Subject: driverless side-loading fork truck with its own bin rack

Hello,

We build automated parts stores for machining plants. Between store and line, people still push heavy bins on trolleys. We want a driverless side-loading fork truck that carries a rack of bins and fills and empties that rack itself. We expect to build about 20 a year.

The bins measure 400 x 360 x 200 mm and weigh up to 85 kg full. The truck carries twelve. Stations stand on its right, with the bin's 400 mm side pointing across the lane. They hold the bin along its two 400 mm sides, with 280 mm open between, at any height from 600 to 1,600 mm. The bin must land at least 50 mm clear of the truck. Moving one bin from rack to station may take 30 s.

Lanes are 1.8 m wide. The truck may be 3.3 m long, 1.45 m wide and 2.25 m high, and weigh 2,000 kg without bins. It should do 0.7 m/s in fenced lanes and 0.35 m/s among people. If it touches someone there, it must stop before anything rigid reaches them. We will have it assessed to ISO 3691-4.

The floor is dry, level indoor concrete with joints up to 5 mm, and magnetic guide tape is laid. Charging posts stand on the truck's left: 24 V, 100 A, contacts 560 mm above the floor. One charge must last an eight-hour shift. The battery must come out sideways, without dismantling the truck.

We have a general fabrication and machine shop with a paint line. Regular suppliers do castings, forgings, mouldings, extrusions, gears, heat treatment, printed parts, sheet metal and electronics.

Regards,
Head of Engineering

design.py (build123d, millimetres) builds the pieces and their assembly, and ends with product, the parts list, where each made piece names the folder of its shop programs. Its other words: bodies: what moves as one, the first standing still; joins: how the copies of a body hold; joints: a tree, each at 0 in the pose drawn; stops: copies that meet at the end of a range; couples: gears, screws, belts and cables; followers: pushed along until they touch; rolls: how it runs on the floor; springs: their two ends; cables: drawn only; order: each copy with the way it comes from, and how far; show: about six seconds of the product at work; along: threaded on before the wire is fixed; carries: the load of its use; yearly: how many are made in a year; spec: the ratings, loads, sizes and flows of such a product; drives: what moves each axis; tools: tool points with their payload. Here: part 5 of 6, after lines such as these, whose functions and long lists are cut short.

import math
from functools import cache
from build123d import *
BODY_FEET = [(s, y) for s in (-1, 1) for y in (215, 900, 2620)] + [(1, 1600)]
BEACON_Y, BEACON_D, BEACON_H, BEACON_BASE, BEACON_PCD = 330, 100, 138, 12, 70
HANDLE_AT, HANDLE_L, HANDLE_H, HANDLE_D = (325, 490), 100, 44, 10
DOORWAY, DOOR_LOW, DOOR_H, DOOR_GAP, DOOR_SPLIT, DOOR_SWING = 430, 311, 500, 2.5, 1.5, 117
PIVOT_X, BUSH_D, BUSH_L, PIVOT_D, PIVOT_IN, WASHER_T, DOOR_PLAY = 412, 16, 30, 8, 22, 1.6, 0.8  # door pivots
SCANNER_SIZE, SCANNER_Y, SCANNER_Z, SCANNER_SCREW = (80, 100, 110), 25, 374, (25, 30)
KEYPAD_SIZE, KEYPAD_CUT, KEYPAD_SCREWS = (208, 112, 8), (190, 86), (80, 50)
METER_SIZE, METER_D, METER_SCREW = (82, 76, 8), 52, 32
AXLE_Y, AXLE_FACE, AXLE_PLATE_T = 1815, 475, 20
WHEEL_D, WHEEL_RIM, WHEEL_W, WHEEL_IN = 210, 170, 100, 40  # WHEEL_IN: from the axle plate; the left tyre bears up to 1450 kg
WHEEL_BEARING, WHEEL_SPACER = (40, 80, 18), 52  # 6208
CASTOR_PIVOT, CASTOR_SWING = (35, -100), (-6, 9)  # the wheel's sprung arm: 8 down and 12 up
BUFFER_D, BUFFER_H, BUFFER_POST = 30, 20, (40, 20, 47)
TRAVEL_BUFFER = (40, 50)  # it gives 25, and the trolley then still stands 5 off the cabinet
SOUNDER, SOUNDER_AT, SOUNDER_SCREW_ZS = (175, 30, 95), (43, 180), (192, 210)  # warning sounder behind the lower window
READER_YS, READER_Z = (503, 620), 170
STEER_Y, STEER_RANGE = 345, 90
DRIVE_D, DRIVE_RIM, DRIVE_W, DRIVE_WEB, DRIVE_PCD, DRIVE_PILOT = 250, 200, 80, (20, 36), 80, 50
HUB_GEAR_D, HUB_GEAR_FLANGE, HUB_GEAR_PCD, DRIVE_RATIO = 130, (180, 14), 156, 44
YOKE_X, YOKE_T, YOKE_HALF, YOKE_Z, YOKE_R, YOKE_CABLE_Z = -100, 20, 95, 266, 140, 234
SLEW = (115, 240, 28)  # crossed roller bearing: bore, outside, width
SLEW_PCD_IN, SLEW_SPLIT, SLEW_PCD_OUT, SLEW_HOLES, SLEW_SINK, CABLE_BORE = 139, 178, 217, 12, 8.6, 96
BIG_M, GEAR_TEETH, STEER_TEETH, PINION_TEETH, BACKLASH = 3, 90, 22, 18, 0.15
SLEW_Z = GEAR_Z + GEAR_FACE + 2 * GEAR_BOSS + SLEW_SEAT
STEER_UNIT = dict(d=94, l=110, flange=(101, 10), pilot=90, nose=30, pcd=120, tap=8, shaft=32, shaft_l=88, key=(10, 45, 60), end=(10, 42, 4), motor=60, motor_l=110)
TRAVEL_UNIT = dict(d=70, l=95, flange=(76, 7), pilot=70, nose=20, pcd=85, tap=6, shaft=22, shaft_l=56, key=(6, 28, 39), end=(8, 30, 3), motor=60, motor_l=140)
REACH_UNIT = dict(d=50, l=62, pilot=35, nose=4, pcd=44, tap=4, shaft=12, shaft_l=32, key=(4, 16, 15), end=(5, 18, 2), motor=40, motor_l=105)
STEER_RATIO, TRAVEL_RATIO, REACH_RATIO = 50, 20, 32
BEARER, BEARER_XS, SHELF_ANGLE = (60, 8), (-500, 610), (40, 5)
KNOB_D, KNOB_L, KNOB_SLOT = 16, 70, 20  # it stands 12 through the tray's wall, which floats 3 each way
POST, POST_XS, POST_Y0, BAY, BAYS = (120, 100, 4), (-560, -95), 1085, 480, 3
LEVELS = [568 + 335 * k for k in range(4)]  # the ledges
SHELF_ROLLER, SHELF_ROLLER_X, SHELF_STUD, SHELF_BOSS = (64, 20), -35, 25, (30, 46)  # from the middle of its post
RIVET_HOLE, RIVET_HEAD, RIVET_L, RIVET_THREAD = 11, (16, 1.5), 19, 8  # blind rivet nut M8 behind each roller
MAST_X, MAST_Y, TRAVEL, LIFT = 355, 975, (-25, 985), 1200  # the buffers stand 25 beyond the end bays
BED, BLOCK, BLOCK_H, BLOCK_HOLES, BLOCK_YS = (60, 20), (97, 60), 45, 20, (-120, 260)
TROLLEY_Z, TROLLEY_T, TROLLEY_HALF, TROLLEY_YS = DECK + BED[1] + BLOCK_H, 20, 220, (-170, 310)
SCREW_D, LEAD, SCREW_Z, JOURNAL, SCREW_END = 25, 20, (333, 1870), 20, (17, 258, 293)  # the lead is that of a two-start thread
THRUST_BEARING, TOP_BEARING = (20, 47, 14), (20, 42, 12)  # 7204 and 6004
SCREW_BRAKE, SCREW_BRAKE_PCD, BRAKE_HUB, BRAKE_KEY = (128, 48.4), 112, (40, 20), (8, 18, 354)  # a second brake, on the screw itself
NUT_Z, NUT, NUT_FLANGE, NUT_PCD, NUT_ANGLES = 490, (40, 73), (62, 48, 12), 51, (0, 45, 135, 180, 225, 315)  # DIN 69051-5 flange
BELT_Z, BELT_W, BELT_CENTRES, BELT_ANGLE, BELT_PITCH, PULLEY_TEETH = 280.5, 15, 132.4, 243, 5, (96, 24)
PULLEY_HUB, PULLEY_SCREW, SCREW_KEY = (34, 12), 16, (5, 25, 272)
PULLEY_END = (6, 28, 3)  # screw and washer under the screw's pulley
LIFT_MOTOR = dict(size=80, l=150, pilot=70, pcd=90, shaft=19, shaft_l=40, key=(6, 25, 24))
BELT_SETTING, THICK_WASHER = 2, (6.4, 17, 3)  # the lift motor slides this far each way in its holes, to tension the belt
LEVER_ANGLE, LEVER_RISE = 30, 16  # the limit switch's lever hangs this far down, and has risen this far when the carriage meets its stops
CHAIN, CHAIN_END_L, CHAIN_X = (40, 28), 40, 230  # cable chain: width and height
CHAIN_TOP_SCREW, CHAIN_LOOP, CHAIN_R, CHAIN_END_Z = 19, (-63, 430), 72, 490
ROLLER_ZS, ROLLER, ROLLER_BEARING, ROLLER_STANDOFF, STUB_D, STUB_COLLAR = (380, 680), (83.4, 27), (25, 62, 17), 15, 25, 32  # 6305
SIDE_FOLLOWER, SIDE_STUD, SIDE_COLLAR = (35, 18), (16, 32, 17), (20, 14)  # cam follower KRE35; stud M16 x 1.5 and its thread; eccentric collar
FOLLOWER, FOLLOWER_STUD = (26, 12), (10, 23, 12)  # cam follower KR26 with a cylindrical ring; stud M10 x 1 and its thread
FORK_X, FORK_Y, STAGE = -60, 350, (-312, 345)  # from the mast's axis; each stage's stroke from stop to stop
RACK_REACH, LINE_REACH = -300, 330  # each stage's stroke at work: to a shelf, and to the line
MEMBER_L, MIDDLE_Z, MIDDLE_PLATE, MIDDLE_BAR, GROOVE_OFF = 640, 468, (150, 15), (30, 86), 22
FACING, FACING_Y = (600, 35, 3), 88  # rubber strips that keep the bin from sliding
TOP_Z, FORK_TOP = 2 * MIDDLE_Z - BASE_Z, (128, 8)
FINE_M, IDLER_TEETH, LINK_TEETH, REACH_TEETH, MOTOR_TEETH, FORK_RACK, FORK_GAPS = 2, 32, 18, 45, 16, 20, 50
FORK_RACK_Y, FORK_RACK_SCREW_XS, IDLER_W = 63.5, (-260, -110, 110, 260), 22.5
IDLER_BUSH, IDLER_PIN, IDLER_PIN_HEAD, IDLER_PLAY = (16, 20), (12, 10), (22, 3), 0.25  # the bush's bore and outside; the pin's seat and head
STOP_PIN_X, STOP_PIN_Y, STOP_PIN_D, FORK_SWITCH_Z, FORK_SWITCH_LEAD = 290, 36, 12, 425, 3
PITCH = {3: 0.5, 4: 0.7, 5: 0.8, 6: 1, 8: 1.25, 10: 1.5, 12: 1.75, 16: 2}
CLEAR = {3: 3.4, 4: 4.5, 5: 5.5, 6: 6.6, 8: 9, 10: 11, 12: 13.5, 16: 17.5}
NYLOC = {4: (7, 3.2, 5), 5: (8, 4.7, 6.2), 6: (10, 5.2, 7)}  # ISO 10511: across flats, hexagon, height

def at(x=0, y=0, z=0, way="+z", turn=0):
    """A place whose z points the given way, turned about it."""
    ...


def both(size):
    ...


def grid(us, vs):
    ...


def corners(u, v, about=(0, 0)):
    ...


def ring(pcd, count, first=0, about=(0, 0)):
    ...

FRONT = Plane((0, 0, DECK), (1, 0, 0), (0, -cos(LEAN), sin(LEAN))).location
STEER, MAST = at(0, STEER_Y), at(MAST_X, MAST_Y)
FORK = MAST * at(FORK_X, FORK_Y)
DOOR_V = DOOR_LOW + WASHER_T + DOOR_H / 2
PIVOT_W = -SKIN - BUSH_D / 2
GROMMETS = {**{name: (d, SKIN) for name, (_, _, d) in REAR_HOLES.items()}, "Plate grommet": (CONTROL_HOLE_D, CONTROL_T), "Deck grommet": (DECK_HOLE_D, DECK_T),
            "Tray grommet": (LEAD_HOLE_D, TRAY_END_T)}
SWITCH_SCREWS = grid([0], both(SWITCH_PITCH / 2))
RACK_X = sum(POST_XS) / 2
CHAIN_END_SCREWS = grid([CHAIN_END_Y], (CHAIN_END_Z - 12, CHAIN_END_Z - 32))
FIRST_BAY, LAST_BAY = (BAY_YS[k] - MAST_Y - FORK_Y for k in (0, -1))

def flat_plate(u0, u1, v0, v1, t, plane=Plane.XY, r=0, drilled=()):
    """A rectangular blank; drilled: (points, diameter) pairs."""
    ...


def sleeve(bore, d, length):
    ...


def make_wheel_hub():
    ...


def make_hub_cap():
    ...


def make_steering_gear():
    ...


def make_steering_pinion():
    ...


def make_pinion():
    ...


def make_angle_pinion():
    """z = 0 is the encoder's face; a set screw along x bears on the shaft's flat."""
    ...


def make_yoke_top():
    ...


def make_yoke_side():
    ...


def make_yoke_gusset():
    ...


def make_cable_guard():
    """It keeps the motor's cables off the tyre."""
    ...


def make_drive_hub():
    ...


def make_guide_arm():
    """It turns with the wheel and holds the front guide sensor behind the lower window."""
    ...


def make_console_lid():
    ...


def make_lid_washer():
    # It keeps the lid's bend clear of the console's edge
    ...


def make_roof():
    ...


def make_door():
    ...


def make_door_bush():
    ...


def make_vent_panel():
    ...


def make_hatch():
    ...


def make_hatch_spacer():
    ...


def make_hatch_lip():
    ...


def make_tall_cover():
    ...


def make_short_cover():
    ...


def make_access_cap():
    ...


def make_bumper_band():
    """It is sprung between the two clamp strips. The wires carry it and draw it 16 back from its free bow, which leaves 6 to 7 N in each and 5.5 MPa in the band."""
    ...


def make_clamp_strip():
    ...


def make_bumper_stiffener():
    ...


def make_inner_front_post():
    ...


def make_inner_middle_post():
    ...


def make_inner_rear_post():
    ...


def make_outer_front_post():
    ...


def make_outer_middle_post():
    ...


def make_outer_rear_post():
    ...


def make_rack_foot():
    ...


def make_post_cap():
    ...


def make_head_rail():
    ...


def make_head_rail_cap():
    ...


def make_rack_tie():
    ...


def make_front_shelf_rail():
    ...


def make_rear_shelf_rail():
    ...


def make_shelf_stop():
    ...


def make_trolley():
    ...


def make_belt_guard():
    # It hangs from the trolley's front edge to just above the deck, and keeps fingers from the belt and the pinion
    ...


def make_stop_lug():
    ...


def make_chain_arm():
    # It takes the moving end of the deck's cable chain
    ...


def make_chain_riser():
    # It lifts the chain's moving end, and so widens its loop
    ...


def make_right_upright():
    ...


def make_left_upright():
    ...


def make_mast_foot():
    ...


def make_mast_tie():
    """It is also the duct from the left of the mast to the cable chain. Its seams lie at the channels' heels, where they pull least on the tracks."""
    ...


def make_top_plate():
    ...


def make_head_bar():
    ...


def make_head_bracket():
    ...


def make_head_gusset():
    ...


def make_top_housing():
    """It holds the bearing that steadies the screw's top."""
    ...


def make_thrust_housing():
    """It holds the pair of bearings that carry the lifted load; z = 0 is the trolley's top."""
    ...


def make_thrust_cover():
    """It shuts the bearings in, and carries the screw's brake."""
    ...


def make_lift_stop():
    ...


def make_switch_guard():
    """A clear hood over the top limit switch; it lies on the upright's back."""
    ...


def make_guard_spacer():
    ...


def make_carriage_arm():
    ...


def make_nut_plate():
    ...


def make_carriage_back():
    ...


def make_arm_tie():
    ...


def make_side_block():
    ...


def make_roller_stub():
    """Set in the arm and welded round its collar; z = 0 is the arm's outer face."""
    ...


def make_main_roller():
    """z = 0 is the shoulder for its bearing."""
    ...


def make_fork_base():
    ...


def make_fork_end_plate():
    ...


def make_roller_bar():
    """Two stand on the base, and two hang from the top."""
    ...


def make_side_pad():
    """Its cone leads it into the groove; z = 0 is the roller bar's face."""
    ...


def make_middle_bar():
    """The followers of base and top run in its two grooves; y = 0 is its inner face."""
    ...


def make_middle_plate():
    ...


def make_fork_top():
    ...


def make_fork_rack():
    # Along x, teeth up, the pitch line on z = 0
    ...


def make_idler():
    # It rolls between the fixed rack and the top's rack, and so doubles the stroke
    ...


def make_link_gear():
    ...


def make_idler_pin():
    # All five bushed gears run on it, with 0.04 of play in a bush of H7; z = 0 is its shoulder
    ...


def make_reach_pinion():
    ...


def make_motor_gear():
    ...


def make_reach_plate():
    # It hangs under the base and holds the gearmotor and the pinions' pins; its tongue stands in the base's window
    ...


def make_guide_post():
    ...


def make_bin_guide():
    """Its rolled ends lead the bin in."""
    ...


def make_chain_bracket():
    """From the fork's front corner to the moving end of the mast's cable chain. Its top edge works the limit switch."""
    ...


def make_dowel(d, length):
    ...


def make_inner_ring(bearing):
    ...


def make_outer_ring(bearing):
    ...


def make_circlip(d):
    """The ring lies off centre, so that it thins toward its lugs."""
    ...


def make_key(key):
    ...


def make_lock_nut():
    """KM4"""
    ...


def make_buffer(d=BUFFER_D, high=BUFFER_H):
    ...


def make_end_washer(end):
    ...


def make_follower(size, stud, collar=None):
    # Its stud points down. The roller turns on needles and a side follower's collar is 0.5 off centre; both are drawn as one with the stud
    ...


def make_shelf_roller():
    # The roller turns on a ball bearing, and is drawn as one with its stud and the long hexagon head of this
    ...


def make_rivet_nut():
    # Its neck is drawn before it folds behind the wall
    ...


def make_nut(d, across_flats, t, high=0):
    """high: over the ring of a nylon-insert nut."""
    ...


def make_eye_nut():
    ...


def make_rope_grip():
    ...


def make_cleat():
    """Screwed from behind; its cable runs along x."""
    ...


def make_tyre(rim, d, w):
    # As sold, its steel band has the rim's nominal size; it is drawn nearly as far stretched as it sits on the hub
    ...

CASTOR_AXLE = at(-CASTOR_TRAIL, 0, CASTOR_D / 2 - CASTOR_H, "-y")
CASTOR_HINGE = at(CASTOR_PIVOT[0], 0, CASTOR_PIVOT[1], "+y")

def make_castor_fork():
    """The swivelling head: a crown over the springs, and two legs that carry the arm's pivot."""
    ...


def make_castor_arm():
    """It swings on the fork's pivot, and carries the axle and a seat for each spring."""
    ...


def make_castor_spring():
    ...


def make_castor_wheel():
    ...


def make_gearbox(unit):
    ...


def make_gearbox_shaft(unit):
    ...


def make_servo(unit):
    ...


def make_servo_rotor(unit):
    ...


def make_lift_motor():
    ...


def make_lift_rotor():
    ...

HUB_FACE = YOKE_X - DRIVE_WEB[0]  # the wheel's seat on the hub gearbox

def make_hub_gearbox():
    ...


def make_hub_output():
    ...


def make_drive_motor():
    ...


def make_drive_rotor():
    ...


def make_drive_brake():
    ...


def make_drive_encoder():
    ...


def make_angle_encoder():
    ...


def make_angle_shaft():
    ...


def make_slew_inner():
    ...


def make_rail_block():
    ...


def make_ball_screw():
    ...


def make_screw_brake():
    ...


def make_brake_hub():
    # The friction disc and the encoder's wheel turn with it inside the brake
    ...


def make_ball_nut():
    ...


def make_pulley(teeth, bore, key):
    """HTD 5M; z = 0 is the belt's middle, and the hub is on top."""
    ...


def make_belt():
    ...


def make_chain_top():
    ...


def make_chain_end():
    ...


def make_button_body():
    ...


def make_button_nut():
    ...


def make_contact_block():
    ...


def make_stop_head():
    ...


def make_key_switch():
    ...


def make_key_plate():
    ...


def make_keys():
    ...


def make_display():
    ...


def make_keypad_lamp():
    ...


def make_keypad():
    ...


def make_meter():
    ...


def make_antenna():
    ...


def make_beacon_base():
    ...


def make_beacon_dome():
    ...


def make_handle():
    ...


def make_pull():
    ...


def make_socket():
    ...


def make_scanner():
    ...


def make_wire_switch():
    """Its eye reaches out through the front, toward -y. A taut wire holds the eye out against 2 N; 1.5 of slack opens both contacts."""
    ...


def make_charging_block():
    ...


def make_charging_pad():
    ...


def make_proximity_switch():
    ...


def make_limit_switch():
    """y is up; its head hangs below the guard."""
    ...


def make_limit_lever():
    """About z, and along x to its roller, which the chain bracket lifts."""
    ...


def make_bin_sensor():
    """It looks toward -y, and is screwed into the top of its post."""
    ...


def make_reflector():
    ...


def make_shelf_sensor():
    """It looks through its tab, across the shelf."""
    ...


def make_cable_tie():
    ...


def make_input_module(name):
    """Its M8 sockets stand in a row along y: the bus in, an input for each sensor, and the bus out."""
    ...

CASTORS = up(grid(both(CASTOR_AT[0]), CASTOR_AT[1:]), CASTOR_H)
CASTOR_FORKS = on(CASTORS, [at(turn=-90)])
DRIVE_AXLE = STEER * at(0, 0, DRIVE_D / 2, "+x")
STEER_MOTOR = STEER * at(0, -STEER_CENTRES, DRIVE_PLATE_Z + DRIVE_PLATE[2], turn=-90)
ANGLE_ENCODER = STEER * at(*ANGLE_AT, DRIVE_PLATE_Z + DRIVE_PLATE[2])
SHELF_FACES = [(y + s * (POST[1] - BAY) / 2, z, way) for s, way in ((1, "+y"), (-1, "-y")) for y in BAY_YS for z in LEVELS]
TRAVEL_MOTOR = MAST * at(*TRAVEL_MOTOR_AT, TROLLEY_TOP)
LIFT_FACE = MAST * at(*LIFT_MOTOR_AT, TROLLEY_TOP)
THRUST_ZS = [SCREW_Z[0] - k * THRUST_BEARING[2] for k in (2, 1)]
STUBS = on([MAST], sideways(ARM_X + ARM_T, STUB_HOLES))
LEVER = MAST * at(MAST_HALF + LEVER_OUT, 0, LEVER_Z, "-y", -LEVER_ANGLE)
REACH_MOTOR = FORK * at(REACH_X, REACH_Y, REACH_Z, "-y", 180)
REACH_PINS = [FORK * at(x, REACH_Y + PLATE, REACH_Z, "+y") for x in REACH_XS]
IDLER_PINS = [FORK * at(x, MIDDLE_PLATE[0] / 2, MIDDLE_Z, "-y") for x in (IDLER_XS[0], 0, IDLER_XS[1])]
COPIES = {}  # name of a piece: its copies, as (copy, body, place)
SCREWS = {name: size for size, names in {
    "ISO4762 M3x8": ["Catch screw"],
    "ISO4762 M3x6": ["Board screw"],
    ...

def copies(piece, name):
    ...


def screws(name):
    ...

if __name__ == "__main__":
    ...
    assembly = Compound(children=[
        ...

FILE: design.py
        *copies(make_scanner(), "Scanner"),  # Scanner
        *screws("Scanner screw"),  # Scanner screw
        *copies(make_wire_switch(), "Bumper switch"),  # Bumper switch
        *screws("Bumper switch screw"),  # Bumper switch screw
        *copies(make_socket(), "Pendant socket"),  # Pendant socket
        *copies(make_nut(20, 24, 3), "Socket nut"),  # Socket nut
        *copies(make_keypad(), "Keypad"),  # Keypad
        *copies(make_keys(), "Keys"),  # Keys
        *copies(make_display(), "Display"),  # Display
        *copies(make_keypad_lamp(), "Keypad lamp"),  # Keypad lamp
        *copies(make_meter(), "Meter"),  # Meter
        *screws("Panel screw"),  # Panel screw
        *copies(make_key_switch(), "Key switch"),  # Key switch
        *copies(make_key_plate(), "Key plate"),  # Key plate
        *copies(make_button_nut(), "Key switch nut"),  # Key switch nut
        *copies(make_contact_block(), "Key contacts"),  # Key contacts
        *copies(make_antenna(), "Antenna"),  # Antenna
        *screws("Antenna screw"),  # Antenna screw
        *copies(make_nut(4, *NYLOC[4]), "Antenna nut"),  # Antenna nut
        *copies(make_button_body(), "Stop button"),  # Stop button
        *copies(make_stop_head(), "Stop head"),  # Stop head
        *copies(make_button_nut(), "Stop nut"),  # Stop nut
        *copies(make_contact_block(), "Stop contacts"),  # Stop contacts
        *copies(make_charging_block(), "Charging block"),  # Charging block
        *copies(make_charging_pad(), "Charging pad"),  # Charging pad
        *screws("Charging screw"),  # Charging screw
        *copies(make_cleat(), "Cleat"),  # Cleat
        *screws("Cleat screw"),  # Cleat screw
        *copies(make_roof(), "Roof"),  # Roof
        *screws("Roof screw"),  # Roof screw
        *copies(make_beacon_base(), "Beacon base"),  # Beacon base
        *copies(make_beacon_dome(), "Beacon dome"),  # Beacon dome
        *copies(make_handle(), "Handle"),  # Handle
        *screws("Roof fitting screw"),  # Roof fitting screw
        *copies(make_console_lid(), "Console lid"),  # Console lid
        *copies(make_lid_washer(), "Lid washer"),  # Lid washer
        *screws("Lid screw"),  # Lid screw
        *copies(make_vent_panel(), "Vent panel"),  # Vent panel
        *copies(make_tall_cover(), "Tall cover"),  # Tall cover
        *copies(make_short_cover(), "Short cover"),  # Short cover
        *screws("Cover screw"),  # Cover screw
        *copies(make_hatch(), "Hatch"),  # Hatch
        *copies(make_hatch_lip(), "Hatch lip"),  # Hatch lip
        *copies(make_hatch_spacer(), "Hatch spacer"),  # Hatch spacer
        *screws("Hatch screw"),  # Hatch screw
        *copies(make_access_cap(), "Access cap"),  # Access cap
        *screws("Access cap screw"),  # Access cap screw
        *copies(make_bumper_band(), "Bumper band"),  # Bumper band
        *copies(make_bumper_stiffener(), "Bumper stiffener"),  # Bumper stiffener
        *copies(make_eye_nut(), "Eye nut"),  # Eye nut
        *screws("Eye screw"),  # Eye screw
        *copies(sleeve(6.4, 12, WASHER_T), "Band washer"),  # Band washer
        *copies(make_nut(6, *NYLOC[6]), "Band nut"),  # Band nut
        *screws("Band screw"),  # Band screw
        *copies(make_clamp_strip(), "Clamp strip"),  # Clamp strip
        *screws("Clamp strip screw"),  # Clamp strip screw
        *copies(make_rope_grip(), "Rope grip"),  # Rope grip
        *copies(make_rack_foot(), "Rack foot"),  # Rack foot
        *screws("Rack screw"),  # Rack screw
        *copies(make_outer_front_post(), "Outer front post"),  # Outer front post
        *copies(make_outer_middle_post(), "Outer middle post"),  # Outer middle post
        *copies(make_outer_rear_post(), "Outer rear post"),  # Outer rear post
        *copies(make_inner_front_post(), "Inner front post"),  # Inner front post
        *copies(make_inner_middle_post(), "Inner middle post"),  # Inner middle post
        *copies(make_inner_rear_post(), "Inner rear post"),  # Inner rear post
        *copies(make_post_cap(), "Post cap"),  # Post cap
        *copies(make_head_rail(), "Head rail"),  # Head rail
        *copies(make_head_rail_cap(), "Head rail cap"),  # Head rail cap
        *copies(make_rack_tie(), "Rack tie"),  # Rack tie
        *copies(make_rivet_nut(), "Rivet nut"),  # Rivet nut
        *copies(make_front_shelf_rail(), "Front shelf rail"),  # Front shelf rail
        *copies(make_rear_shelf_rail(), "Rear shelf rail"),  # Rear shelf rail
        *copies(make_shelf_roller(), "Outer shelf roller"),  # Outer shelf roller
        *copies(make_shelf_roller(), "Inner shelf roller"),  # Inner shelf roller
        *copies(make_reflector(), "Reflector"),  # Reflector
        *copies(make_shelf_stop(), "Shelf stop"),  # Shelf stop
        *copies(make_shelf_sensor(), "Shelf sensor"),  # Shelf sensor
        *screws("Shelf sensor screw"),  # Shelf sensor screw
        *copies(make_input_module("Rack module"), "Rack module"),  # Rack module
        *screws("Module screw"),  # Module screw
        *screws("Post screw"),  # Post screw
        *copies(make_wheel_hub(), "Wheel hub"),  # Wheel hub
        *copies(make_tyre(WHEEL_RIM, WHEEL_D, WHEEL_W), "Load tyre"),  # Load tyre
        *copies(make_outer_ring(WHEEL_BEARING), "Wheel outer ring"),  # Wheel outer ring
        *copies(make_hub_cap(), "Hub cap"),  # Hub cap
        *screws("Hub cap screw"),  # Hub cap screw
        *copies(make_castor_fork(), "Castor fork"),  # Castor fork
        *copies(make_castor_spring(), "Castor spring"),  # Castor spring
        *copies(make_castor_arm(), "Castor arm"),  # Castor arm
        *copies(make_castor_wheel(), "Castor wheel"),  # Castor wheel
        *copies(make_door(), "Door"),  # Door
        *copies(make_pull(), "Door pull"),  # Door pull
        *copies(make_door_bush(), "Door bush"),  # Door bush
        *copies(make_slew_inner(), "Slew inner ring"),  # Slew inner ring
        *copies(make_steering_gear(), "Steering gear"),  # Steering gear
        *copies(make_yoke_top(), "Yoke top"),  # Yoke top
        *copies(make_yoke_side(), "Yoke side"),  # Yoke side
        *copies(make_yoke_gusset(), "Yoke gusset"),  # Yoke gusset
        *copies(make_cable_guard(), "Cable guard"),  # Cable guard
        *screws("Cable guard screw"),  # Cable guard screw
        *screws("Slew inner screw"),  # Slew inner screw
        *copies(make_hub_gearbox(), "Hub gearbox"),  # Hub gearbox
        *copies(make_drive_motor(), "Traction motor"),  # Traction motor
        *copies(make_drive_brake(), "Traction brake"),  # Traction brake
        *copies(make_drive_encoder(), "Traction encoder"),  # Traction encoder
        *screws("Hub gearbox screw"),  # Hub gearbox screw
        *copies(make_guide_arm(), "Guide arm"),  # Guide arm
        *screws("Guide arm screw"),  # Guide arm screw
        *copies(make_hub_output(), "Hub output"),  # Hub output
        *copies(make_drive_hub(), "Drive hub"),  # Drive hub
        *copies(make_tyre(DRIVE_RIM, DRIVE_D, DRIVE_W), "Drive tyre"),  # Drive tyre
        *screws("Drive wheel screw"),  # Drive wheel screw
        *copies(make_drive_rotor(), "Traction rotor"),  # Traction rotor
        *copies(make_gearbox_shaft(STEER_UNIT), "Steering shaft"),  # Steering shaft
        *copies(make_steering_pinion(), "Steering pinion"),  # Steering pinion
        *copies(make_key(STEER_UNIT["key"]), "Steering key"),  # Steering key
        *copies(make_end_washer(STEER_UNIT["end"]), "Steering end washer"),  # Steering end washer
        *screws("Steering end screw"),  # Steering end screw
        *copies(make_servo_rotor(STEER_UNIT), "Steering rotor"),  # Steering rotor
        *copies(make_angle_encoder(), "Angle encoder"),  # Angle encoder
        *screws("Angle encoder screw"),  # Angle encoder screw
        *copies(make_angle_shaft(), "Angle shaft"),  # Angle shaft
        *copies(make_angle_pinion(), "Angle pinion"),  # Angle pinion
        *screws("Angle set screw"),  # Angle set screw
        *copies(make_rail_block(), "Rail block"),  # Rail block
        *copies(make_trolley(), "Trolley"),  # Trolley
        *screws("Block screw"),  # Block screw
        *copies(make_stop_lug(), "Stop lug"),  # Stop lug
        *screws("Stop lug screw"),  # Stop lug screw
        *copies(make_buffer(), "Lift buffer"),  # Lift buffer
        *copies(make_proximity_switch(), "Travel switch"),  # Travel switch
        *copies(make_input_module("Trolley module"), "Trolley module"),  # Trolley module
        *copies(make_chain_riser(), "Chain riser"),  # Chain riser
        *copies(make_chain_arm(), "Chain arm"),  # Chain arm
        *screws("Chain arm screw"),  # Chain arm screw
        *copies(make_gearbox(TRAVEL_UNIT), "Travel gearbox"),  # Travel gearbox
        *copies(make_servo(TRAVEL_UNIT), "Travel motor"),  # Travel motor
        *copies(make_lift_motor(), "Lift motor"),  # Lift motor
        *screws("Lift motor screw"),  # Lift motor screw
        *copies(sleeve(*THICK_WASHER), "Lift motor washer"),  # Lift motor washer
        *copies(make_nut(5, *NYLOC[5]), "Lift motor nut"),  # Lift motor nut
        *copies(make_belt(), "Belt"),  # Belt
        *copies(make_belt_guard(), "Belt guard"),  # Belt guard
        *screws("Belt guard screw"),  # Belt guard screw
        *copies(make_thrust_housing(), "Thrust housing"),  # Thrust housing
        *copies(make_outer_ring(THRUST_BEARING), "Thrust outer ring"),  # Thrust outer ring
        *copies(make_thrust_cover(), "Thrust cover"),  # Thrust cover
        *screws("Thrust screw"),  # Thrust screw
        *copies(make_screw_brake(), "Screw brake"),  # Screw brake
        *screws("Brake screw"),  # Brake screw
        *copies(make_mast_foot(), "Mast foot"),  # Mast foot
        *screws("Mast screw"),  # Mast screw
        *copies(make_left_upright(), "Left upright"),  # Left upright
        *copies(make_right_upright(), "Right upright"),  # Right upright
        *copies(make_mast_tie(), "Mast tie"),  # Mast tie
        *copies(make_lift_stop(), "Lift stop"),  # Lift stop
        *screws("Lift stop screw"),  # Lift stop screw
        *copies(make_head_bar(), "Head bar"),  # Head bar
        *screws("Head bar screw"),  # Head bar screw
        *copies(make_head_bracket(), "Head bracket"),  # Head bracket
        *copies(make_head_gusset(), "Head gusset"),  # Head gusset
        *screws("Head bracket screw"),  # Head bracket screw
        *copies(make_top_housing(), "Top housing"),  # Top housing
        *screws("Top housing screw"),  # Top housing screw
        *copies(make_outer_ring(TOP_BEARING), "Top outer ring"),  # Top outer ring
        *copies(make_top_plate(), "Top plate"),  # Top plate
        *screws("Top plate screw"),  # Top plate screw
        *copies(make_limit_switch(), "Limit switch"),  # Limit switch
        *screws("Limit switch screw"),  # Limit switch screw
        *copies(make_switch_guard(), "Switch guard"),  # Switch guard
        *copies(make_guard_spacer(), "Guard spacer"),  # Guard spacer
        *copies(sleeve(6.4, 12, WASHER_T), "Guard washer"),  # Guard washer
        *screws("Guard screw"),  # Guard screw
        *copies(make_cable_tie(), "Cable tie"),  # Cable tie
        *copies(make_chain_top(), "Chain top"),  # Chain top
        *screws("Mast chain screw"),  # Mast chain screw
        *copies(make_gearbox_shaft(TRAVEL_UNIT), "Travel shaft"),  # Travel shaft
        *copies(make_pinion(), "Pinion"),  # Pinion
        *copies(make_key(TRAVEL_UNIT["key"]), "Travel key"),  # Travel key
        *copies(make_end_washer(TRAVEL_UNIT["end"]), "Travel end washer"),  # Travel end washer
        *screws("Travel end screw"),  # Travel end screw
        *copies(make_servo_rotor(TRAVEL_UNIT), "Travel rotor"),  # Travel rotor
        *copies(make_limit_lever(), "Limit lever"),  # Limit lever
        *copies(make_ball_screw(), "Ball screw"),  # Ball screw
        *copies(make_inner_ring(THRUST_BEARING), "Thrust inner ring"),  # Thrust inner ring
        *copies(make_lock_nut(), "Lock nut"),  # Lock nut
        *copies(make_inner_ring(TOP_BEARING), "Top inner ring"),  # Top inner ring
        *copies(make_key(SCREW_KEY), "Screw key"),  # Screw key
        *copies(make_pulley(PULLEY_TEETH[0], SCREW_END[0], SCREW_KEY), "Screw pulley"),  # Screw pulley
        *copies(make_end_washer(PULLEY_END), "Pulley washer"),  # Pulley washer
        *screws("Pulley end screw"),  # Pulley end screw
        *copies(make_brake_hub(), "Brake hub"),  # Brake hub
        *copies(make_key(BRAKE_KEY), "Brake key"),  # Brake key
        *screws("Pulley set screw"),  # Pulley set screw
        *copies(make_lift_rotor(), "Lift rotor"),  # Lift rotor
        *copies(make_key(LIFT_MOTOR["key"]), "Motor key"),  # Motor key
        *copies(make_pulley(PULLEY_TEETH[1], LIFT_MOTOR["shaft"], LIFT_MOTOR["key"]), "Motor pulley"),  # Motor pulley
        *copies(make_carriage_arm(), "Carriage arm"),  # Carriage arm
        *copies(make_nut_plate(), "Nut plate"),  # Nut plate
        *copies(make_carriage_back(), "Carriage back"),  # Carriage back
        *copies(make_arm_tie(), "Arm tie"),  # Arm tie
        *copies(make_side_block(), "Side block"),  # Side block
        *copies(make_follower(SIDE_FOLLOWER, SIDE_STUD, SIDE_COLLAR), "Side follower"),  # Side follower
        *copies(make_nut(16, 24, 8), "Side follower nut"),  # Side follower nut
        *copies(make_roller_stub(), "Roller stub"),  # Roller stub
        *copies(make_inner_ring(ROLLER_BEARING), "Roller inner ring"),  # Roller inner ring
        *copies(make_circlip(ROLLER_BEARING[0]), "Shaft circlip"),  # Shaft circlip
        *copies(make_ball_nut(), "Ball nut"),  # Ball nut
        *screws("Ball nut screw"),  # Ball nut screw
        *copies(make_fork_base(), "Fork base"),  # Fork base
        *screws("Fork base screw"),  # Fork base screw

        *copies(make_roller_bar(), "Roller bar"),  # Roller bar
        *copies(make_follower(FOLLOWER, FOLLOWER_STUD), "Fork follower"),  # Fork follower
        *copies(make_nut(10, 16, 5), "Fork follower nut"),  # Fork follower nut
        *copies(make_side_pad(), "Side pad"),  # Side pad
        *copies(make_proximity_switch(), "Fork switch"),  # Fork switch
        *copies(make_input_module("Fork module"), "Fork module"),  # Fork module
        *screws("Under screw"),  # Under screw
        *copies(make_fork_rack(), "Fork rack"),  # Fork rack
        *screws("Base rack screw"),  # Base rack screw
        *copies(make_dowel(STOP_PIN_D, 30), "Stop pin"),  # Stop pin
        *copies(make_reach_plate(), "Reach plate"),  # Reach plate
        *screws("Reach plate screw"),  # Reach plate screw
        *copies(make_gearbox(REACH_UNIT), "Reach gearbox"),  # Reach gearbox
        *copies(make_servo(REACH_UNIT), "Reach motor"),  # Reach motor
        *screws("Reach gearbox screw"),  # Reach gearbox screw
        *copies(make_fork_end_plate(), "Fork end plate"),  # Fork end plate
        *screws("End plate screw"),  # End plate screw
        *copies(make_guide_post(), "Guide post"),  # Guide post
        *copies(make_bin_sensor(), "Bin sensor"),  # Bin sensor
        *copies(make_bin_guide(), "Bin guide"),  # Bin guide
        *screws("Bin guide screw"),  # Bin guide screw
        *copies(make_chain_bracket(), "Chain bracket"),  # Chain bracket
        *screws("Chain bracket screw"),  # Chain bracket screw
        *copies(make_chain_end(), "Chain end"),  # Chain end
        *screws("Chain end screw"),  # Chain end screw
        *copies(make_main_roller(), "Main roller"),  # Main roller
        *copies(make_outer_ring(ROLLER_BEARING), "Roller outer ring"),  # Roller outer ring
        *copies(make_circlip(ROLLER_BEARING[1]), "Roller circlip"),  # Roller circlip
        *copies(make_gearbox_shaft(REACH_UNIT), "Reach shaft"),  # Reach shaft
        *copies(make_motor_gear(), "Motor gear"),  # Motor gear
        *copies(make_key(REACH_UNIT["key"]), "Reach key"),  # Reach key
        *copies(make_end_washer(REACH_UNIT["end"]), "Reach end washer"),  # Reach end washer
        *screws("Reach end screw"),  # Reach end screw
        *copies(make_reach_pinion(), "Reach pinion"),  # Reach pinion
        *copies(make_servo_rotor(REACH_UNIT), "Reach rotor"),  # Reach rotor
        *copies(make_middle_plate(), "Middle plate"),  # Middle plate
        *copies(make_middle_bar(), "Middle bar"),  # Middle bar
        *screws("Middle bar screw"),  # Middle bar screw
        *screws("Middle rack screw"),  # Middle rack screw
        *copies(make_dowel(STOP_PIN_D, 80), "Long stop pin"),  # Long stop pin
        *copies(make_idler_pin(), "Idler pin"),  # Idler pin
        *copies(make_idler(), "Idler"),  # Idler
        *copies(make_link_gear(), "Link gear"),  # Link gear
        *copies(sleeve(*IDLER_BUSH, FORK_RACK), "Idler bush"),  # Idler bush
        *copies(make_fork_top(), "Fork top"),  # Fork top
        *copies(flat_plate(*both(FACING[0] / 2), *both(FACING[1] / 2), FACING[2]), "Fork facing"),  # Fork facing
        *screws("Fork top screw"),  # Fork top screw
        *screws("Top rack screw"),  # Top rack screw
    ])


# ================================================================ Pieces
STEEL, SHEET, C45, ALU = "mild steel S235", "steel DC01", "steel C45", "aluminium 6061-T6"
YELLOW, SLATE, BLUE, BLACK, GREY, DARK = (f"{colour} paint" for colour in ("#f0d31c", "#33507f", "#1d3fa6", "#17171b", "#6d6f78", "#3b3b43"))
MADE = {
    (STEEL, SLATE): ["Deck", "Longeron", "Cross plate", "Outrigger", "Axle plate", "Tail plate", "Chassis side", "Rear side", "Nose corner",
                     "Castor plate", "Drive pad", "Rail bed", "Rack bed", "Tail shelf", "Buffer post"],
    (SHEET, YELLOW): ["Front", "Left side", "Right side", "Rear wall", "Tail", "Hood arch", "Hood cheek", "Hood sill", "Console", "Console lid",
                      "Roof", "Door", "Vent panel", "Hatch", "Hatch lip", "Hatch spacer", "Tall cover", "Short cover", "Access cap"],
    (STEEL, YELLOW): ["Body foot", "Roof tab", "Switch tab", "Scanner shelf", "Door rail", "Door bush"],
    (STEEL, BLUE): ["Rack foot", "Post cap", "Head rail", "Head rail cap", "Rack tie",
                    *(f"{row} {which} post" for row in ("Outer", "Inner") for which in ("front", "middle", "rear"))],
    (STEEL, BLACK): ["Trolley", "Stop lug", "Chain arm", "Mast foot", "Mast tie", "Top plate", "Head bar", "Head bracket",
                     "Head gusset", "Lift stop", "Nut plate", "Carriage back", "Arm tie", "Side block", "Fork base", "Fork end plate",
                     "Drive plate", "Yoke top", "Yoke side", "Yoke gusset", "Chain riser"],
    ("structural steel S355", BLACK): ["Left upright", "Right upright", "Roller stub", "Carriage arm"],
    (SHEET, BLACK): ["Belt guard", "Cable guard", "Travel vane"],
    (STEEL, GREY): ["Shelf stop"],
    (STEEL, DARK): ["Guide arm", "Hub cap", "Wheel hub", "Drive hub", "Frame foot", "Front post", "Rear post", "Bearer", "Shelf angle", "Tray", "Tray end",
                    "Tray stop", "Keeper rail"],
    (SHEET, GREY): ["Clamp strip", "Front shelf rail", "Rear shelf rail", "Chain bracket"],
    (SHEET, "#e6e4ee paint"): ["Bin guide"],
    (C45, "blackened steel"): ["Stub axle", "Steering gear", "Pinion", "Travel rack", "Main roller", "Roller bar", "Middle bar", "Fork rack",
                               "Idler", "Link gear", "Idler pin", "Reach pinion", "Motor gear", "Steering pinion", "Angle pinion"],
    ("acetal (POM)", "black plastic"): ["Side pad"],
    (STEEL, "blackened steel"): ["Wheel spacer", "Top housing", "Thrust housing", "Thrust cover", "Reach plate", "Steering stop"],
    (ALU, "black anodised aluminium"): ["Middle plate", "Fork top", "Guide post"],
    (ALU, "aluminium"): ["Bumper stiffener", "Drive shelf", "Guard spacer"],
    ("galvanised steel DX51D", "zinc steel"): ["Control plate", "Fan bracket", "Lid washer"],
    ("PC", "#f0d31c plastic"): ["Bumper band"],
    ("PC", "clear"): ["Switch guard"],
    ("FR4", "green"): ["Stop board"]}


def thread(d, z0, z1, male=False, about=(0, 0), pitch=None):
    return {"male": male, "d": d, "pitch": pitch or PITCH[d], "from": [*about, z0], "to": [*about, z1]}


def tapped(points, d, z0, z1):
    return [thread(d, z0, z1, about=point) for point in points]


def sold(name, **parts):
    """The pieces of one bought unit, each as (material, finish, grams) or with its threads after these."""
    return {piece.replace("_", " "): {"bought": name, "material": data[0], "finish": data[1], "grams": data[2], **({"threads": data[3]} if data[3:] else {})}
            for piece, data in parts.items()}


def sold_gearmotor(name, rating, unit, grams, brake=""):
    face = [] if "flange" in unit else [tapped(ring(unit["pcd"], 4, 45), unit["tap"], 0, 12)]
    end = [thread(unit["end"][0], -unit["shaft_l"], 2.4 * unit["end"][0] - unit["shaft_l"])]
    parts = {"gearbox": ("steel", "grey steel", grams[0], *face), "shaft": ("steel", "bright steel", grams[1], end),
             "motor": ("aluminium", "black paint", grams[2]), "rotor": ("steel", "bright steel", grams[3])}
    return sold(f"servo motor 24 V {rating}{brake} and absolute encoder", **{f"{name}_{part}": data for part, data in parts.items()})


BUFFER = ("rubber", "black rubber", 45, [thread(8, 0, -20, True), thread(8, BUFFER_H, BUFFER_H - 8)])
CAM_FOLLOWER, SIDE_CAM_FOLLOWER = (("bearing steel", "blackened steel", grams, [thread(d, length - stud, -stud, True, pitch=pitch)])
                                   for (d, stud, length), pitch, grams in ((FOLLOWER_STUD, 1, 60), (SIDE_STUD, 1.5, 180)))
PROXIMITY, HANDLE_DATA = ("brass", "nickel", 35, [thread(12, 0, 50, True, pitch=1)]), ("steel", "chrome", 95, tapped(grid([0], both(HANDLE_L / 2)), 5, 0, 10))
SCANNER_DATA = ("aluminium", "black paint", 700, tapped(grid(both(SCANNER_SCREW[0]), SCANNER_SCREW[1:]), 5, 0, 10))
BRIGHT = ("Side screw", "Post screw", "Cleat screw")
BUTTON_BODY, BUTTON_NUT = [thread(22, -0.5, -13, True, pitch=1.5)], [thread(22, 0, 6, pitch=1.5)]
BOUGHT = {
    **{name: {"bought": size, "finish": "blackened steel" if size.startswith("ISO7380") and name not in BRIGHT else "zinc steel"} for name, size in SCREWS.items()},
    **{name: {"bought": size} for name, size in {
        "Band washer": "ISO7089 M6", "Guard washer": "ISO7089 M6",
        "Standoff": "STANDOFF M3x12", "Door washer": "NYLON M8", "Left skin nut": "CLINCH M6", "Right skin nut": "CLINCH M6", "Console nut": "CLINCH M5",
        "Control nut": "CLINCH M5", "Fan nut": "ISO10511 M4", "Antenna nut": "ISO10511 M4", "Lift motor nut": "ISO7040 M5", "Band nut": "ISO7040 M6",
        "Fork follower nut": "ISO4035 M10x1", "Side follower nut": "ISO4035 M16x1.5", "Top inner ring": "BEARING 6004", "Top outer ring": "BEARING 6004"}.items()},
    **{name: {"bought": f"hardened dowel pin {d} m6 x {length}, steel, ISO 8734", "material": "hardened steel, 60 HRC", "finish": "ground steel", "grams": grams}
       for name, d, length, grams in (("Door pivot", 8, 30, 12), ("Stop pin", 12, 30, 26), ("Long stop pin", 12, 80, 70))},
    **{name: {"bought": f"shaft end washer {CLEAR[screw]} x {d} x {t}, steel", "material": "steel", "finish": "blackened steel", "grams": round(d * d * t / 175, 1)}
       for name, (screw, d, t) in (("Steering end washer", STEER_UNIT["end"]), ("Travel end washer", TRAVEL_UNIT["end"]), ("Reach end washer", REACH_UNIT["end"]),
                                   ("Pulley washer", PULLEY_END))},
    **sold("hardened clamping washer DIN 6340, 6.4 x 17 x 3", Lift_motor_washer=(C45, "blackened steel", 4.6)),
    **sold("blind rivet nut M8, flat head, sheet 3-5.5, steel", Rivet_nut=("zinc steel", "zinc steel", 7.3, [thread(8, RIVET_THREAD - RIVET_L, -RIVET_L)])),
    **sold("sealed ball bearing 6208, 40 x 80 x 18", Wheel_inner_ring=("bearing steel", "steel", 120), Wheel_outer_ring=("bearing steel", "steel", 250)),
    **sold("sealed ball bearing 6305, 25 x 62 x 17, static 11.6 kN", Roller_inner_ring=("bearing steel", "steel", 70), Roller_outer_ring=("bearing steel", "steel", 160)),
    **sold("angular contact ball bearing 7204, 20 x 47 x 14", Thrust_inner_ring=("bearing steel", "steel", 35), Thrust_outer_ring=("bearing steel", "steel", 70)),
    **sold("bolted crossed roller bearing 115 x 240 x 28, static 135 kN", Slew_outer_ring=("bearing steel", "ground steel", 3971),
           Slew_inner_ring=("bearing steel", "ground steel", 2829, tapped(ring(SLEW_PCD_IN, SLEW_HOLES, 15), 8, 0, SLEW[2]))),
    **{name: {"bought": size, "material": "spring steel", "finish": "blackened spring steel", "grams": grams, "flexible": True} for name, size, grams in (
        ("Wheel circlip", "shaft circlip DIN 471 40 x 1.75, groove 37.5 x 1.85", 6), ("Shaft circlip", "shaft circlip DIN 471 25 x 1.2, groove 23.9 x 1.3", 1.9),
        ("Roller circlip", "bore circlip DIN 472 62 x 2, groove 65 x 2.15", 11))},
    **sold("parallel key DIN6885 A 10 x 8 x 45, steel C45", Steering_key=(C45, "steel", 27)),
    **sold("parallel key DIN6885 A 8 x 7 x 18, steel C45", Brake_key=(C45, "steel", 7)),
    **sold("parallel key DIN6885 A 6 x 6 x 28, steel C45", Travel_key=(C45, "steel", 8)),
    **sold("parallel key DIN6885 A 6 x 6 x 25, steel C45", Motor_key=(C45, "steel", 7)),
    **sold("parallel key DIN6885 A 5 x 5 x 25, steel C45", Screw_key=(C45, "steel", 5)),
    **sold("parallel key DIN6885 A 4 x 4 x 16, steel C45", Reach_key=(C45, "steel", 2)),
    **sold("bearing lock nut KM4, M20 x 1", Lock_nut=("steel", "steel", 19, [thread(JOURNAL, 0, -6, pitch=1)])),
    **sold("sintered bronze bush 16 x 20 x 20", Idler_bush=("sintered bronze", "brass", 15)),
    **sold("cellular polyurethane crane buffer 40 x 50 M8, 35 J in 25 mm",
           Travel_buffer=("rubber", "#c9b58a rubber", 60, [thread(8, 0, -20, True), thread(8, TRAVEL_BUFFER[1], TRAVEL_BUFFER[1] - 8)])),
    **sold("steel stud roller 32 x 30 on needles, 5 kN, stud M10", Tray_roller=("bearing steel", "zinc steel", 180, [thread(10, 0, -BEARER[1], True)])),
    **sold("star knob screw 63, M16 x 70, steel 8.8", Tray_knob=("steel", "black plastic", 190, [thread(KNOB_D, 0, -KNOB_L, True)])),
    **sold("self-adhesive NBR grip strip 35 x 3, 600 long", Fork_facing=("rubber", "black rubber", 85)),
    **sold("rubber stop buffer 30 x 20 M8", Lift_buffer=BUFFER),
    **sold("cam follower KR26, cylindrical, sealed, stud M10 x 1", Fork_follower=CAM_FOLLOWER),
    **sold("cam follower KRE35, cylindrical, with eccentric collar, stud M16 x 1.5", Side_follower=SIDE_CAM_FOLLOWER),
    **sold("nylon roller 64 x 20 on a ball bearing, stud M8", Outer_shelf_roller=("PA6", "#d9cfa8 plastic", 110, [thread(8, 0, -SHELF_STUD, True)])),
    **sold("polyurethane roller 64 x 20 on a ball bearing, stud M8", Inner_shelf_roller=("polyurethane", "#2a55b8 plastic", 110, [thread(8, 0, -SHELF_STUD, True)])),
    **sold("press-on polyurethane tyre 210 x 100, rim 170, 1850 kg", Load_tyre=("polyurethane", "#77737d plastic", 3000)),
    **sold("press-on polyurethane tyre 250 x 80, rim 200, 1400 kg", Drive_tyre=("polyurethane", "#4a4a50 plastic", 3300)),
    **sold("spring-loaded swivel castor 125 x 37, polyurethane, 200 kg, plate 175 x 140, 20 mm of travel at 40 N/mm, 400 N as fitted",
           Castor_top=("zinc steel", "zinc steel", 700), Castor_fork=("zinc steel", "zinc steel", 750), Castor_arm=("zinc steel", "zinc steel", 400),
           Castor_spring=("spring steel", "blackened spring steel", 50), Castor_wheel=("polyurethane", "grey plastic", 358)),
    **sold(f"wheel drive: motor 24 V 1.5 kW 2700 rpm with {DRIVE_RATIO}:1 planetary gearbox for stops of 900 N m, 12 N m spring brake with hand release, and two-channel safety encoder",
           Hub_gearbox=("cast iron", DARK, 8000), Hub_output=("steel", "steel", 4500, tapped(ring(DRIVE_PCD, 6), 10, HUB_FACE, HUB_FACE + 17)),
           Traction_motor=("steel", "#9c7a24 paint", 8000), Traction_rotor=("steel", "steel", 4000), Traction_brake=("steel", "#9c7a24 paint", 3000),
           Traction_encoder=("aluminium", "black paint", 150)),
    **sold_gearmotor("Steering", f"400 W with {STEER_RATIO}:1 planetary gearbox on taper rollers, 6600 N radial,", STEER_UNIT, (5900, 1800, 1050, 400)),
    **sold("multi-turn absolute safety encoder 24 V 2 W, 58 mm, square flange, shaft 10 with a flat",
           Angle_encoder=("aluminium", "black paint", 300), Angle_shaft=("steel", "bright steel", 90)),
    **sold_gearmotor("Travel", f"400 W with {TRAVEL_RATIO}:1 planetary gearbox on taper rollers, 4200 N radial", TRAVEL_UNIT, (2800, 800, 1550, 400), ", 2 N m spring brake"),
    **sold_gearmotor("Reach", f"100 W with {REACH_RATIO}:1 planetary gearbox, 18 N m, 800 N radial", REACH_UNIT, (650, 150, 560, 120), ", 0.32 N m spring brake"),
    **sold("spring brake 24 V 30 W, 16 N m, bore 25, with shaft encoder", Screw_brake=("steel", "zinc steel", 2800), Brake_hub=("steel", "steel", 160)),
    **sold("servo motor 24 V 750 W with 4.5 N m spring brake and absolute encoder", Lift_motor=("aluminium", "black paint", 2700), Lift_rotor=("steel", "steel", 1200)),
    **sold("profile rail and carriage 30, standard, 1560 long, 38.7 kN", Rail=("bearing steel", "ground steel", 6980),
           Rail_block=("bearing steel", "ground steel", 880, tapped(corners(BLOCK_HOLES, BLOCK_HOLES), 8, BLOCK_H, BLOCK_H - 12))),
    **sold(f"ball screw and nut {SCREW_D} x {LEAD}, two starts, thread 1480 long, 12 kN",
           Ball_screw=("bearing steel", "bright steel", 5600, [thread(SCREW_D, SCREW_Z[1] - 1480, SCREW_Z[1], True, pitch=LEAD),
                                                               thread(JOURNAL, SCREW_END[2], THRUST_ZS[0] + 2, True, pitch=1), thread(PULLEY_END[0], SCREW_END[1], SCREW_END[1] + 16)]),
           Ball_nut=("bearing steel", "grey steel", 572, [thread(SCREW_D, -NUT[1], NUT_FLANGE[2], pitch=LEAD)])),
    **{name: {"bought": f"timing pulley HTD 5M, {teeth} teeth, 15 mm belt, bore {bore}, keyway", "material": "aluminium 6061", "finish": "aluminium", "grams": grams,
              "threads": [{"male": False, "d": 5, "pitch": PITCH[5], "from": [bore / 2 + 2, 0, PULLEY_SCREW], "to": [PULLEY_HUB[0] / 2, 0, PULLEY_SCREW]}]}
       for name, teeth, bore, grams in zip(("Screw pulley", "Motor pulley"), PULLEY_TEETH, (SCREW_END[0], LIFT_MOTOR["shaft"]), (970, 60))},
    "Belt": {"bought": "timing belt round-tooth 5 mm, 15 wide, endless, 590 long, 118 teeth", "material": "rubber", "finish": "black rubber", "grams": 30, "flexible": True},
    **sold("plug-in foot for a harnessed cable chain 84 x 28", Chain_foot=("PA6", "black plastic", 115)),
    **sold("plug-in flange for a harnessed cable chain 40 x 28", Chain_top=("PA6", "black plastic", 55)),
    **sold("plug-in end for a harnessed cable chain 40 x 28", Chain_end=("PA6", "black plastic", 50, [
        {"male": False, "d": 5, "pitch": PITCH[5], "from": [CHAIN[0] / 2, 0, z - CHAIN_END_Z], "to": [CHAIN[0] / 2 - 8, 0, z - CHAIN_END_Z]} for _, z in CHAIN_END_SCREWS])),
    **sold("sealed lead-acid gel traction cell 2 V 400 Ah, valve-regulated", Cell=("PP", "#d8d6cc plastic", 23000)),
    **sold("battery plug and socket 24 V 350 A", Battery_plug=("PC", "red plastic", 400)),
    **sold("charging contact 24 V 100 A, two pads", Charging_block=("PA6", "black plastic", 330), Charging_pad=("copper", "copper", 135)),
    **sold("fuse block 24 V: main fuse 250 A, 125 A for charging, 20 A for the logic, 15 A for the precharge", Main_fuse=("bakelite", "black plastic", 260)),
    **sold("fuse block 24 V with minus bar: 50 A for the lift, 25 A for travel, 25 A for steering, 10 A for the reach", Servo_fuses=("bakelite", "black plastic", 300)),
    **sold("sealed main contactor 24 V 250 A with mirror contact, coil 12 W", Contactor=("PA6", "black plastic", 700)),
    **sold("precharge unit 24 V 2 W: relay, 1 ohm 100 W resistor and bus monitor with a coil output", Precharge_unit=("aluminium", "aluminium", 320)),
    **sold("sealed charging contactor 24 V 125 A, coil 8 W", Charge_contactor=("PA6", "black plastic", 560)),
    **sold("traction motor controller 24 V 200 A, with safe torque off", Traction_drive=("aluminium", "grey paint", 2200)),
    **sold("servo drive 24 V 40 A, 100 A peak, with brake outputs and safe torque off", Servo_drive=("aluminium", "black paint", 700)),
    **sold("vehicle controller 24 V 15 W, CAN and 32 inputs", Controller=("aluminium", "grey paint", 1600)),
    **sold("safety controller 24 V 5 W, PL e, pulsed inputs, monitored reset, two encoder inputs, safe sensor bus and CAN", Safety_controller=("PA6", "yellow plastic", 900)),
    **sold("radio modem 24 V 3 W", Radio=("aluminium", "black paint", 250)),
    **sold("isolated converter 24 V to 24 V 240 W, fused", Converter=("aluminium", "aluminium", 650)),
    **sold("fused terminal strip, 12 ways, 24 V 32 A", Terminal_strip=("PA6", "grey plastic", 520)),
    **sold("axial fan 120 x 120 x 25, 24 V 4 W, 135 m3/h", Fan_frame=("PBT-GF30", "black plastic", 102), Fan_rotor=("PBT-GF30", "dark grey plastic", 70)),
    **sold("wire guard for a 120 mm fan", Fan_guard=("steel", "chrome", 32)),
    **sold("emergency stop button 22 mm, metal collar, flat 40 mm head, 2 NC", Stop_button=("zinc", "chrome", 40, BUTTON_BODY), Stop_head=("PA6", "red plastic", 14),
           Stop_nut=("PA6", "grey plastic", 4, BUTTON_NUT), Stop_contacts=("PA6", "grey plastic", 28)),
    **sold("key switch 22 mm, metal, off, run and spring-return reset, contact block 2 NO, 10 A at 24 V DC", Key_switch=("zinc", "chrome", 55, BUTTON_BODY),
           Key_switch_nut=("PA6", "grey plastic", 4, BUTTON_NUT), Key_contacts=("PA6", "grey plastic", 28)),
    **sold("legend plate 30 x 42 for a 22 mm switch", Key_plate=("aluminium", "aluminium", 2.3)),
    **sold("operator terminal 24 V 3 W, 24 keys and display", Keypad=("ABS", "#22252c plastic", 520, tapped(corners(*KEYPAD_SCREWS), 4, 0, 6.5)),
           Keys=("silicone", "#8d9098 plastic", 35), Display=("glass", "#66705a plastic", 6), Keypad_lamp=("PC", "#7fdc7a plastic", 0.1)),
    **sold("battery meter 24 V", Meter=("ABS", "black plastic", 140, tapped(grid([0], both(METER_SCREW)), 4, 0, 6.5))),
    **sold("stub antenna 2.4 GHz on a foot", Antenna=("ABS", "black plastic", 35)),
    **sold("rotating beacon 100 mm, 24 V 10 W", Beacon_base=("ABS", "white plastic", 260, tapped(ring(BEACON_PCD, 3, 90), 5, 0, 9)),
           Beacon_dome=("PC", "#c4121c plastic", 120)),
    **sold("bow handle 10 mm, 100 centres, M5", Handle=HANDLE_DATA),
    **sold("bow handle 10 mm, 100 centres, M5", Tray_handle=HANDLE_DATA),
    **sold("push-in flush pull 40 x 116", Door_pull=("ABS", "black plastic", 20)),
    **sold("magnetic catch 46 x 14, 1.5 kg", Door_catch=("ABS", "white plastic", 14)),
    **sold("panel socket 20 mm, 7 pins, 24 V", Pendant_socket=("zinc", "nickel", 45, [thread(20, 0, -20, True, pitch=1)]),
           Socket_nut=("brass", "nickel", 4, [thread(20, 0, 3, pitch=1)])),
    **sold("safety laser scanner 24 V 6 W, 180 degrees, with switched stop and warning fields", Scanner=SCANNER_DATA),
    **sold("rear safety laser scanner 24 V 6 W, 180 degrees, with switched stop and warning fields", Rear_scanner=SCANNER_DATA),
    **sold("slack-wire switch 24 V for one wire, 2 NC, 2 N, 2 mm of travel", Bumper_switch=("zinc", "black paint", 70, tapped(SWITCH_SCREWS, 4, 0, 9))),
    **sold("eye nut M6", Eye_nut=("steel", "zinc steel", 25, [thread(6, 0, 8)])),
    **{name: {"bought": f"rubber grommet for a {d} mm hole, {t} mm panel", "material": "rubber", "finish": "black rubber", "grams": d // 7}
       for name, (d, t) in {**GROMMETS, "Rack grommet": GROMMETS["Small grommet"]}.items()},
    **sold("wire rope grip 2 mm", Rope_grip=("steel", "zinc steel", 14)),
    **sold("cable cleat 8 mm, M5", Cleat=("PA6", "black plastic", 5, [thread(5, 0, 9)])),
    **sold("magnetic guide sensor 24 V 1 W, 160 wide", Guide_sensor=("aluminium", "black paint", 260)),
    **sold("floor marker reader 24 V 2 W", Marker_reader=("ABS", "black plastic", 420, tapped(grid(both((READER_YS[1] - READER_YS[0]) / 2), [0]), 6, 0, 12))),
    **sold("warning sounder 24 V 5 W", Sounder=("ABS", "#9c7a24 plastic", 380, [
        {"male": False, "d": 5, "pitch": PITCH[5], "from": [0, 0, z - SOUNDER_AT[1]], "to": [12, 0, z - SOUNDER_AT[1]]} for z in SOUNDER_SCREW_ZS])),
    **{name: sold("inductive proximity switch M12, 24 V, 8 mm range", switch=PROXIMITY)["switch"] for name in ("Steering end switch", "Travel switch", "Fork switch")},
    **sold("photoelectric sensor 24 V, 50 x 38 x 17, range 300", Shelf_sensor=("ABS", "#6d6f78 plastic", 45)),
    **sold("sealed input module 24 V 1 W for CAN, 4 inputs, M8 sockets", Rack_module=("PA6", "black plastic", 120)),
    **sold("sealed safe input module 24 V 1 W for the sensor bus, 4 inputs, M8 sockets", Trolley_module=("PA6", "yellow plastic", 120)),
    **sold("sealed safe input module 24 V 1.5 W for the sensor bus, 8 inputs, M8 sockets", Fork_module=("PA6", "yellow plastic", 180)),
    **sold("cable tie 4.8 wide on a self-adhesive mount 19 x 19", Cable_tie=("PA6", "white plastic", 2.5)),
    **sold("thin lock nut M12 x 1", Switch_lock_nut=("brass", "nickel", 4, [thread(12, 0, 4, pitch=1)])),
    **sold("roller lever limit switch 24 V, 1 NC, opens at 20 degrees", Limit_switch=("zinc", "grey paint", 200), Limit_lever=("steel", "zinc steel", 20)),
    **sold("photoelectric sensor 24 V, stud M6", Bin_sensor=("ABS", "black plastic", 70, [thread(6, 0, -10, True)])),
    **sold("self-adhesive reflector 80 x 46", Reflector=("acrylic", "#1a2350 plastic", 13))}


# ================================================================ Joins
def every(name, body=None):
    return [copy for copy, its_body, _ in COPIES[name] if body in (None, its_body)]


def joined(how, name, *others):
    """Each copy to the copies that it is dealt to in turn; a name with a number is one copy."""
    mine, theirs = every(name), [copy for other in others for copy in (every(other) if other in COPIES else [other])]
    count = max(len(mine), len(theirs))
    return [[mine[k * len(mine) // count], theirs[k * len(theirs) // count], how] for k in range(count)]


def welded(name, *others):
    return joined("weld", name, *others)


RACK_POSTS = [f"{row} {which} post" for row in ("Outer", "Inner") for which in ("front", "middle", "rear")]
POST_ROWS = [[copy for name in row for copy in every(name)] for row in (RACK_POSTS[:3], RACK_POSTS[3:])]
JOINS = [
    *(join for name in ("Longeron", "Cross plate", "Outrigger", "Axle plate", "Tail plate", "Chassis side", "Rear side", "Rail bed", "Rack bed", "Buffer post")
      for join in welded(name, "Deck")),
    *welded("Cross plate", "Longeron-1"), *welded("Cross plate", "Longeron-2"), *welded("Outrigger", "Longeron"), *welded("Tail plate", "Longeron"),
    *welded("Tail plate", "Rear side"), *welded("Outrigger", *(f"{side}-{k}" for k in (1, 2) for side in ["Chassis side"] * 3 + ["Rear side"] * 2)),
    *welded("Axle plate", "Outrigger-3", "Outrigger-4", "Outrigger-8", "Outrigger-9"),
    *welded("Nose corner", "Longeron"), *welded("Nose corner", "Chassis side"), *welded("Castor plate", "Longeron"), *welded("Castor plate", "Chassis side"),
    *welded("Drive pad", "Longeron"), *welded("Tail shelf", "Tail plate"), *welded("Shelf stop", "Front shelf rail", "Rear shelf rail"),
    *welded("Yoke top", "Yoke side", "Yoke gusset"), *welded("Yoke side", "Yoke gusset"),
    *welded("Frame foot", "Front post-1", "Rear post-1", "Front post-2", "Rear post-2"),
    *(join for name in ("Bearer", "Keeper rail", "Shelf angle") for join in welded(name, "Front post", "Rear post")), *welded("Tray", "Tray end"),
    *welded("Front", "Left side", "Right side", "Switch tab", "Scanner shelf", "Hood arch", "Hood cheek", "Hood sill", "Console", "Door rail"),
    *welded("Rear wall", "Left side", "Right side"), *welded("Tail", "Left side", "Right side"),
    *welded("Body foot", *("Left side" if s < 0 else "Right side" for s, _ in BODY_FEET)),
    *welded("Roof tab", *["Front"] * 2, *["Right side"] * 2, *["Rear wall"] * 3, *["Left side"] * 2),
    *welded("Door", "Door bush"), *welded("Hatch spacer", "Hatch", "Hatch lip"),
    *welded("Rack foot", *RACK_POSTS), *welded("Post cap", *RACK_POSTS), *welded("Post cap", "Head rail", "Head rail"), *welded("Head rail", "Head rail cap"),
    *welded("Rack tie", *every("Head rail")[:-1]), *welded("Rack tie", *every("Head rail")[1:]),
    *welded("Mast foot", "Left upright", "Right upright"), *welded("Mast tie", "Left upright", "Right upright"), *welded("Head bracket", "Head gusset"),
    *(join for name in ("Nut plate", "Carriage back", "Arm tie", "Side block", "Roller stub") for join in welded(name, "Carriage arm")), *welded("Nut plate", "Carriage back"),
    *joined("press", "Load tyre", "Wheel hub"), *joined("press", "Drive tyre", "Drive hub"), *joined("press", "Wheel outer ring", "Wheel hub"),
    *joined("press", "Standoff", "Control plate"), *joined("press", "Control nut", "Control plate"), *joined("press", "Console nut", "Console"),
    *joined("press", "Left skin nut", "Left side"), *joined("press", "Right skin nut", "Right side"),
    *joined("crimp", "Rivet nut", *(row[round((y - POST_Y0) / BAY)] for row in POST_ROWS for y, _, _ in SHELF_FACES)),
    *joined("press", "Door pull", "Door"),  # it snaps in with small barbs behind the sheet
    *joined("press", "Door pivot", "Door rail"), *joined("press", "Roller outer ring", "Main roller"),
    *joined("press", "Stop pin", "Fork base", "Fork top"), *joined("press", "Long stop pin", "Middle plate"), *joined("press", "Side pad", "Roller bar"),
    *joined("press", "Idler pin", *["Reach plate"] * 2, *["Middle bar-2"] * 3), *joined("glue", "Fork facing", "Fork top"),
    *joined("press", "Idler bush", "Reach pinion", "Idler-1", "Link gear", "Idler-2"), *joined("press", "Top outer ring", "Top housing"),
    *joined("rests", "Cell", "Tray"), *joined("glue", "Reflector", *RACK_POSTS[3:]), *joined("glue", "Cable tie", "Right upright")]


# ================================================================ Axes
def joint(name, kind, parent, place, body=None, **more):
    """About or along the z of a place."""
    plane = Plane(place)
    return {"name": name, "type": kind, "on": parent, "moves": body or name, "at": list(plane.origin), "axis": list(plane.z_dir), **more}


def hinge(name, parent, place, **more):
    return joint(name, "hinge", parent, place, **more)


# A bin is 400 long, and its shelf place is x -562.5 to -162.5. The fork takes it there with its own tip flush with the truck's left side,
# and sets it down 4 x 315 further right, from x 697.5 on: 72 clear of the truck. It goes in 15 under the bin, and lifts it 10 clear of the rollers.
FORK_FACE = TOP_Z + FORK_TOP[1] + FACING[2]
BIN_X = RACK_X + SHELF_ROLLER_X - 2 * RACK_REACH  # the bin's middle on the centred fork
SHOW_LIFT = LEVELS[2] - FORK_FACE
PINION_R, REACH_R, IDLER_R = BIG_M * PINION_TEETH / 2, FINE_M * REACH_TEETH / 2, FINE_M * IDLER_TEETH / 2
GEAR_MIDDLE = at(z=IDLER_PLAY + IDLER_W / 2)

JOINTS = [
    hinge("steering", "chassis", STEER * at(z=SLEW_Z + SLEW[2] / 2), range=both(STEER_RANGE)),
    hinge("drive wheel", "steering", DRIVE_AXLE),
    joint("travel", "slide", "chassis", MAST * at(z=TROLLEY_Z, way="+y"), "stacker", range=TRAVEL),
    joint("lift", "slide", "stacker", MAST * at(z=NUT_Z), "carriage", range=(0, LIFT)),
    joint("reach", "slide", "carriage", FORK * at(z=MIDDLE_Z, way="+x"), "fork middle", range=STAGE, after={"travel": FIRST_BAY}),
    joint("fork top", "slide", "fork middle", FORK * at(z=TOP_Z, way="+x"), range=STAGE),
    hinge("traction rotor", "steering", STEER * at(YOKE_X - 80, 0, DRIVE_D / 2, "+x")),
    hinge("steering pinion", "chassis", STEER_MOTOR), hinge("steering rotor", "chassis", STEER_MOTOR * at(z=STEER_UNIT["l"])),
    hinge("angle pinion", "chassis", ANGLE_ENCODER),
    hinge("travel pinion", "stacker", TRAVEL_MOTOR), hinge("travel rotor", "stacker", TRAVEL_MOTOR * at(z=TRAVEL_UNIT["l"])),
    hinge("lift screw", "stacker", MAST * at(z=THRUST_ZS[1])), hinge("lift rotor", "stacker", LIFT_FACE),
    *(hinge(name, "carriage", pin * GEAR_MIDDLE) for name, pin in zip(("reach pinion", "second pinion"), REACH_PINS)),
    hinge("motor gear", "carriage", REACH_MOTOR), hinge("reach rotor", "carriage", REACH_MOTOR * at(z=REACH_UNIT["l"])),
    *(hinge(name, "fork middle", pin * GEAR_MIDDLE) for name, pin in zip(("idler", "link gear", "second idler"), IDLER_PINS)),
    hinge("limit lever", "stacker", LEVER, range=(0, LEVER_ANGLE + LEVER_RISE)),
    *(hinge(f"roller {k}", "carriage", stub * at(z=ROLLER_STANDOFF)) for k, stub in enumerate(STUBS, 1)),
    *(entry for k, (s, side) in enumerate(zip(both(1), ("left", "right"))) for entry in (
        hinge(f"{side} wheel", "chassis", at(s * (AXLE_FACE + WHEEL_IN + WHEEL_W / 2), AXLE_Y, WHEEL_D / 2, "+x")),
        hinge(f"{side} castor", "chassis", CASTORS[k]),
        hinge(f"{side} castor arm", f"{side} castor", CASTOR_FORKS[k] * CASTOR_HINGE, range=CASTOR_SWING),  # it drops only where the floor falls away
        hinge(f"{side} castor wheel", f"{side} castor arm", CASTOR_FORKS[k] * CASTOR_AXLE),
        hinge(f"{side} door", "chassis", FRONT * at(s * PIVOT_X, DOOR_V, PIVOT_W, "+y" if s > 0 else "-y"), range=(0, DOOR_SWING),
              holds_by=[f"Door catch-{k + 1}", f"Door-{k + 1}"])))]


def couple(follows, drive, ratio, between, **more):
    return {"follows": follows, "drive": drive, "ratio": ratio, "between": between, **more}
